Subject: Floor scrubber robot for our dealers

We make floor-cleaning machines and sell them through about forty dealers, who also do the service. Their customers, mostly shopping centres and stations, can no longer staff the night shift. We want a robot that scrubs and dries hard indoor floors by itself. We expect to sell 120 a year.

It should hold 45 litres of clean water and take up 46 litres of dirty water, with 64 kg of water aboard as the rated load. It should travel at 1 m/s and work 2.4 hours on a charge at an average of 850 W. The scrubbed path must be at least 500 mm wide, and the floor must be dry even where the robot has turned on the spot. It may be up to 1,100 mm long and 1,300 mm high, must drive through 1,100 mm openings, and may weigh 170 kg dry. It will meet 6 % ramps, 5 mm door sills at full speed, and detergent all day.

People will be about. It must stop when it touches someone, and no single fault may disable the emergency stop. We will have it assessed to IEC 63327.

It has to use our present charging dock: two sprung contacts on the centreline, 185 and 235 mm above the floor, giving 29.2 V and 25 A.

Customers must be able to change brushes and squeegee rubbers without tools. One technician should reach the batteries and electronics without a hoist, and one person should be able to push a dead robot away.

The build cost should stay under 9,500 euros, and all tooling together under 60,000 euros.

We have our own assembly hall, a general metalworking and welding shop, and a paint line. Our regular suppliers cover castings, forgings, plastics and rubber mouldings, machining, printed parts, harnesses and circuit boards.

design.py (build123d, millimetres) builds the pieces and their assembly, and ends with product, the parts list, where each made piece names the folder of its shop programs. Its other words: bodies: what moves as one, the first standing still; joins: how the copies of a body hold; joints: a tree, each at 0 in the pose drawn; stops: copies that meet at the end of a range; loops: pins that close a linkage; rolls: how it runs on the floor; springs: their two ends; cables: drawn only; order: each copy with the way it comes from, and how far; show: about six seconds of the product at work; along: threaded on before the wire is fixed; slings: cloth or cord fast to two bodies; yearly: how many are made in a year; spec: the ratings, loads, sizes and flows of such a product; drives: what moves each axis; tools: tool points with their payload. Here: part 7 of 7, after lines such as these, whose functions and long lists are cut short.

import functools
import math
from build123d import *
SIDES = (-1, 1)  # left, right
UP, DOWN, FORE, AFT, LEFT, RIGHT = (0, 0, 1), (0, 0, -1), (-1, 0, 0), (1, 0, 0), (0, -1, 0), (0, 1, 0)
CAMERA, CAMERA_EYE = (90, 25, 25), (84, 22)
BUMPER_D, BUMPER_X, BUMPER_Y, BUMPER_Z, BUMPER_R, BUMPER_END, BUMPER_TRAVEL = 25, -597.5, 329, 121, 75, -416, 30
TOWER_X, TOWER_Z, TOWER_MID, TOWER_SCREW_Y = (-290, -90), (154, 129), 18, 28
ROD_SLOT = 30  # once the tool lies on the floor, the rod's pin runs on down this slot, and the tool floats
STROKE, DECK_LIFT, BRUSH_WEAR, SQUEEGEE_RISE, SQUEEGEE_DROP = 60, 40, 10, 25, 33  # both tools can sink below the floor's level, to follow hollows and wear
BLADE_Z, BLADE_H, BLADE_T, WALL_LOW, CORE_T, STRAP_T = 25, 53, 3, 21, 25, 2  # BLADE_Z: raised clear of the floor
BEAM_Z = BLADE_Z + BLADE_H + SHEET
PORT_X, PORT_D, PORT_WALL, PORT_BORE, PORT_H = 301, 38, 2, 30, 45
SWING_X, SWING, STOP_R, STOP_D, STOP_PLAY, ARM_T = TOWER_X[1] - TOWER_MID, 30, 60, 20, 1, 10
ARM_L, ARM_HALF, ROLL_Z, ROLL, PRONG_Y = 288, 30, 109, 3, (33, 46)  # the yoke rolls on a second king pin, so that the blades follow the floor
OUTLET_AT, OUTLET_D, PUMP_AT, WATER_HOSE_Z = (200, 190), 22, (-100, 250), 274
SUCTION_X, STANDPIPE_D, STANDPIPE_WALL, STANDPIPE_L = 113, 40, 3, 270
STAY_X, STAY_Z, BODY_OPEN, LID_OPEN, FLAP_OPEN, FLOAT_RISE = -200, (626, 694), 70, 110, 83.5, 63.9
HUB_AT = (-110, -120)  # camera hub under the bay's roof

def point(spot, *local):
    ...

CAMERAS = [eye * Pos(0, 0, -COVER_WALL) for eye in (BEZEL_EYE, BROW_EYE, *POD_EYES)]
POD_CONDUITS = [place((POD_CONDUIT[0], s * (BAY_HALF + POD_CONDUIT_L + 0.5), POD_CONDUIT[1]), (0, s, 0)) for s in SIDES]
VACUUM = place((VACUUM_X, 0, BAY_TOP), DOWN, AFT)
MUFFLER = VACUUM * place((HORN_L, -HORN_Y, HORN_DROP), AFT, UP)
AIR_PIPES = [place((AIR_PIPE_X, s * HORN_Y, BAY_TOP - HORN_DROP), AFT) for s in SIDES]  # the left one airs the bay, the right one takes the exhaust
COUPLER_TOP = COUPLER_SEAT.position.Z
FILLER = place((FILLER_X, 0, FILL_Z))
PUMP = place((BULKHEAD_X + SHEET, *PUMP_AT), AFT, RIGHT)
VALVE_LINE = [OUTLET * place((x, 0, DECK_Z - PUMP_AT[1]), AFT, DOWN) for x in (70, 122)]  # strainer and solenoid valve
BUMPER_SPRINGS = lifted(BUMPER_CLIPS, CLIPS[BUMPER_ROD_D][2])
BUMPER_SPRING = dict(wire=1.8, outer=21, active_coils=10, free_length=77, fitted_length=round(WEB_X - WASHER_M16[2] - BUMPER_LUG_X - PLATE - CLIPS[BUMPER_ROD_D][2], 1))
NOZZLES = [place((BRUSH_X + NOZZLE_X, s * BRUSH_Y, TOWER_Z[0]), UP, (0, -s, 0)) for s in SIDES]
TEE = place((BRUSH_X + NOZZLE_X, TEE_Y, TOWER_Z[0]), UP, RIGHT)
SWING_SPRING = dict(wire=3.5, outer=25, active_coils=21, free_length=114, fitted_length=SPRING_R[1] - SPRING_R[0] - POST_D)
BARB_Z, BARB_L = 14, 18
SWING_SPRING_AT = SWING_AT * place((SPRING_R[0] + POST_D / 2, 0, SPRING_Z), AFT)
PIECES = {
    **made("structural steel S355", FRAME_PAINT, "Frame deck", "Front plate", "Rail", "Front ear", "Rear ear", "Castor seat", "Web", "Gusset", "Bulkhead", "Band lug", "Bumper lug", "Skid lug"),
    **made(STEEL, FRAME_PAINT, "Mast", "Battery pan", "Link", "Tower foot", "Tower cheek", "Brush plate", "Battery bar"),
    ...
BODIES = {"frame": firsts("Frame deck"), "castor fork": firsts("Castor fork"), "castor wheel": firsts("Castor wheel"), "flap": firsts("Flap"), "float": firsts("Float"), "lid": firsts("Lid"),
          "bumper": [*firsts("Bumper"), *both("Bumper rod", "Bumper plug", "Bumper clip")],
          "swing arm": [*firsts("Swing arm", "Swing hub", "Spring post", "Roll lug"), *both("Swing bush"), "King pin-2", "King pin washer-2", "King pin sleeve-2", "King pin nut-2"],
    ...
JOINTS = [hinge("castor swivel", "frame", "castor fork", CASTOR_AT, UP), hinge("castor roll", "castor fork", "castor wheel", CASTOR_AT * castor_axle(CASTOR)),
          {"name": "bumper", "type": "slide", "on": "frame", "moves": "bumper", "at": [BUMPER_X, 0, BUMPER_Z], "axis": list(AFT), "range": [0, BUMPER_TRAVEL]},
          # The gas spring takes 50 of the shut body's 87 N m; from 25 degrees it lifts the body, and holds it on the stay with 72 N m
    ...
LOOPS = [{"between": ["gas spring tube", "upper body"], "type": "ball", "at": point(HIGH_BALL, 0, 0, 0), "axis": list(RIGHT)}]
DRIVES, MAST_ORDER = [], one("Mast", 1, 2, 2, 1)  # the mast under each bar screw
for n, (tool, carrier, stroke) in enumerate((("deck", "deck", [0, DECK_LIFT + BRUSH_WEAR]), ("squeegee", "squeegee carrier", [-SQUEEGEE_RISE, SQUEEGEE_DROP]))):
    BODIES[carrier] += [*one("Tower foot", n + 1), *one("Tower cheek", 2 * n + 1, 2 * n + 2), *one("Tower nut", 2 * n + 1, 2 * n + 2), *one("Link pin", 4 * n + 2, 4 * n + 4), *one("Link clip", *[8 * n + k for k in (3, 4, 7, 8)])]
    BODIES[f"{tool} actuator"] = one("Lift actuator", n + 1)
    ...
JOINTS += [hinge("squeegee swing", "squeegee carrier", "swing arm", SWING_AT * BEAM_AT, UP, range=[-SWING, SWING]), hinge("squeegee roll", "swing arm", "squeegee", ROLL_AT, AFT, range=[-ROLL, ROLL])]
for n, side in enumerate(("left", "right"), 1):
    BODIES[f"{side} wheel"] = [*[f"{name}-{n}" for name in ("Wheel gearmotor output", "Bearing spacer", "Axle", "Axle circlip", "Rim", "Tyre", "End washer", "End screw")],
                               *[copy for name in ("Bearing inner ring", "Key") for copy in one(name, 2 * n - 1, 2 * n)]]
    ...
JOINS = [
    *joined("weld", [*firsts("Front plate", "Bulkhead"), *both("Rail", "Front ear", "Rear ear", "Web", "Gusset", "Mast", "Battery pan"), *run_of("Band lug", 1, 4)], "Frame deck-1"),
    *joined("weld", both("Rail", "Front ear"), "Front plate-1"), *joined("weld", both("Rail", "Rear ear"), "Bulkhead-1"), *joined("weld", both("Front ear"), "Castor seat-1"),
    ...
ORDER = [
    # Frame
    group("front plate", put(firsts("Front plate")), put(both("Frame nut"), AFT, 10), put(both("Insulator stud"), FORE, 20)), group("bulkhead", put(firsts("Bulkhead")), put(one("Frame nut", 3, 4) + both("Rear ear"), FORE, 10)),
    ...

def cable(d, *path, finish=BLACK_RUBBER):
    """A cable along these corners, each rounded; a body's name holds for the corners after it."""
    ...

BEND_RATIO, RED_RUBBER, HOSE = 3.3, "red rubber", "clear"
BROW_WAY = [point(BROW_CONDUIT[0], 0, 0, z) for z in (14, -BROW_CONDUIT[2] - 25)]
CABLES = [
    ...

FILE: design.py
    cable(4, "upper body", point(CAMERAS[0], 0, 0, -CAMERA[2]), (-495, 0, 694), (-286, 0, 694), (-286, -114, 800), (-220, -114, 946), (HUB_AT[0] - 40, -114, 946)),
    cable(4, "upper body", point(CAMERAS[1], CAMERA[0] / 2, 0, -CAMERA[2] / 2), *BROW_WAY, (-230, -123, 938), (HUB_AT[0] - 40, -123, 946)),
    *[cable(4, "upper body", point(camera, -22 * s, -CAMERA[1] / 2, -CAMERA[2] / 2), point(way_in, 0, 0, 3), point(way_in, 0, 0, -115), *rest)
      for s, camera, way_in, rest in zip(SIDES, CAMERAS[2:], POD_CONDUITS, ([(-190, -132, 946), (HUB_AT[0] - 40, -132, 946)], [(-100, 150, 946), (-100, HUB_AT[1] + 20, 946)]))],
    # Hoses
    cable(12, point(VALVE_LINE[1], 0, 0, 46), (OUTLET_AT[0] + 6, *PUMP_AT), point(PUMP, 0, 0, 66), finish=HOSE),
    cable(12, point(PUMP, 0, WATER_HOSE_Z - PUMP_AT[1], -4), (-60, PUMP_AT[0], WATER_HOSE_Z), point(TEE, 0, 0, WATER_HOSE_Z - TOWER_Z[0]), "deck", point(TEE, 0, 0, BARB_Z + 9), finish=HOSE),
    *[cable(12, "deck", point(TEE, s * 8, 0, BARB_Z), point(nozzle, 8, 0, BARB_Z), finish=HOSE) for s, nozzle in zip(SIDES, NOZZLES)],
    cable(STANDPIPE_D + 6, "upper body", point(MUFFLER, 0, 0, 112), point(AIR_PIPES[1], 0, 0, 15)),
    # The suction hose bows out behind, with slack for the squeegee's whole drop and swing
    cable(PORT_D + 6, "squeegee", (PORT_X, 0, BEAM_Z + 20), (PORT_X, 0, 175), "frame", (420, -80, 385), (SUCTION_X, 0, 470), (SUCTION_X, 0, COUPLER_TOP - 37), finish="grey rubber")]

HANGING = {"deck float.slide": 0, "squeegee float.slide": 0}  # both tools hang on their rods

product = {
    "name": "Autonomous floor scrubber", "yearly": 120, "pieces": PIECES, "bodies": BODIES, "joins": JOINS, "joints": JOINTS, "loops": LOOPS, "drives": DRIVES, "order": ORDER, "cables": CABLES,
    "stops": [*[{"joint": "squeegee swing", "at": s * SWING, "between": ["Swing arm-1", "Stop post-1"]} for s in SIDES],
              *[{"joint": "squeegee roll", "at": s * ROLL, "between": ["Yoke-1", "Roll lug-1"]} for s in SIDES],
              *[{"joint": f"{tool} float.slide", "at": end, "between": [f"Actuator pin-{n + 3}", f"Tower cheek-{2 * n + 1}"]} for n, tool in enumerate(("deck", "squeegee")) for end in (0, ROD_SLOT)],
              {"joint": "bumper", "at": 0, "between": ["Bumper clip-1", "Bumper lug-1"]}, {"joint": "bumper", "at": BUMPER_TRAVEL, "between": ["Bumper-1", "Bumper lug-1"]},
              {"joint": "float", "at": 0, "between": ["Float-1", "Cage pin-1"]}, {"joint": "float", "at": FLOAT_RISE, "between": ["Float-1", "Float duct-1"]}],
    "springs": [*[{"copy": f"Bumper spring-{n}", "from": ["bumper", point(spot, 0, 0, 0)], "to": ["frame", point(spot, 0, 0, BUMPER_SPRING["fitted_length"])]} for n, spot in enumerate(BUMPER_SPRINGS, 1)],
                {"copy": "Swing spring-1", "from": ["squeegee carrier", point(SWING_SPRING_AT, 0, 0, 0)], "to": ["swing arm", point(SWING_SPRING_AT, 0, 0, SWING_SPRING["fitted_length"])]}],
    "slings": [["Stay-1", "frame", "upper body"]],
    "rolls": {"along": list(FORE), "wheels": [["left wheel", "Tyre-1"], ["right wheel", "Tyre-2"], ["castor roll", "Castor wheel-1"]]},
    "tools": [{"on": "Lower tank-1", "at": [-200, 0, 480], "payload_kg": 64}],
    "show": [{"move": {"deck lift": DECK_LIFT, "squeegee lift": BLADE_Z, **HANGING}, "seconds": 1},
             {"move": {"roll": 400, "left brush": 720, "right brush": -720, "squeegee swing": 18}, "seconds": 1.5, "steady": True},
             {"move": {"roll": 800, "left brush": 1440, "right brush": -1440, "squeegee swing": -18}, "seconds": 1.5, "steady": True},
             {"move": {"deck lift": 0, "squeegee lift": 0, "squeegee swing": 0, **HANGING}, "seconds": 0.8},
             {"move": {"lid": 95, "flap": 70}, "seconds": 0.7}, {"move": {"lid": 0, "flap": 0}, "seconds": 0.5},
             {"move": {"latch": 40}, "seconds": 0.3}, {"move": {"body hinge": 60}, "seconds": 1}, {"move": {"body hinge": 0}, "seconds": 0.8}, {"move": {"latch": 0}, "seconds": 0.3}],
    "spec": {"grams": 135000,
             "volts": 25.6, "watts": 850, "run_hours": 2.4, "size": [934, 918, 1170],
             "tank_litres": {"clean": 45, "waste": 46},  # up to the fill tube, and up to the level switch
             "flows": [{"of": "water", "bar": 0.03, "in": point(FILLER, 0, 0, 10), "out": point(VALVE_LINE[1], 0, 0, 55), "bore": 5},
                       {"of": "air", "bar": 0.12, "in": [SUCTION_X, 0, round(COUPLER_TOP - 55)], "out": point(VACUUM, 0, 0, 14), "open": {"float": 0}, "shut": {"float": FLOAT_RISE}, "bore": 28}]},
}
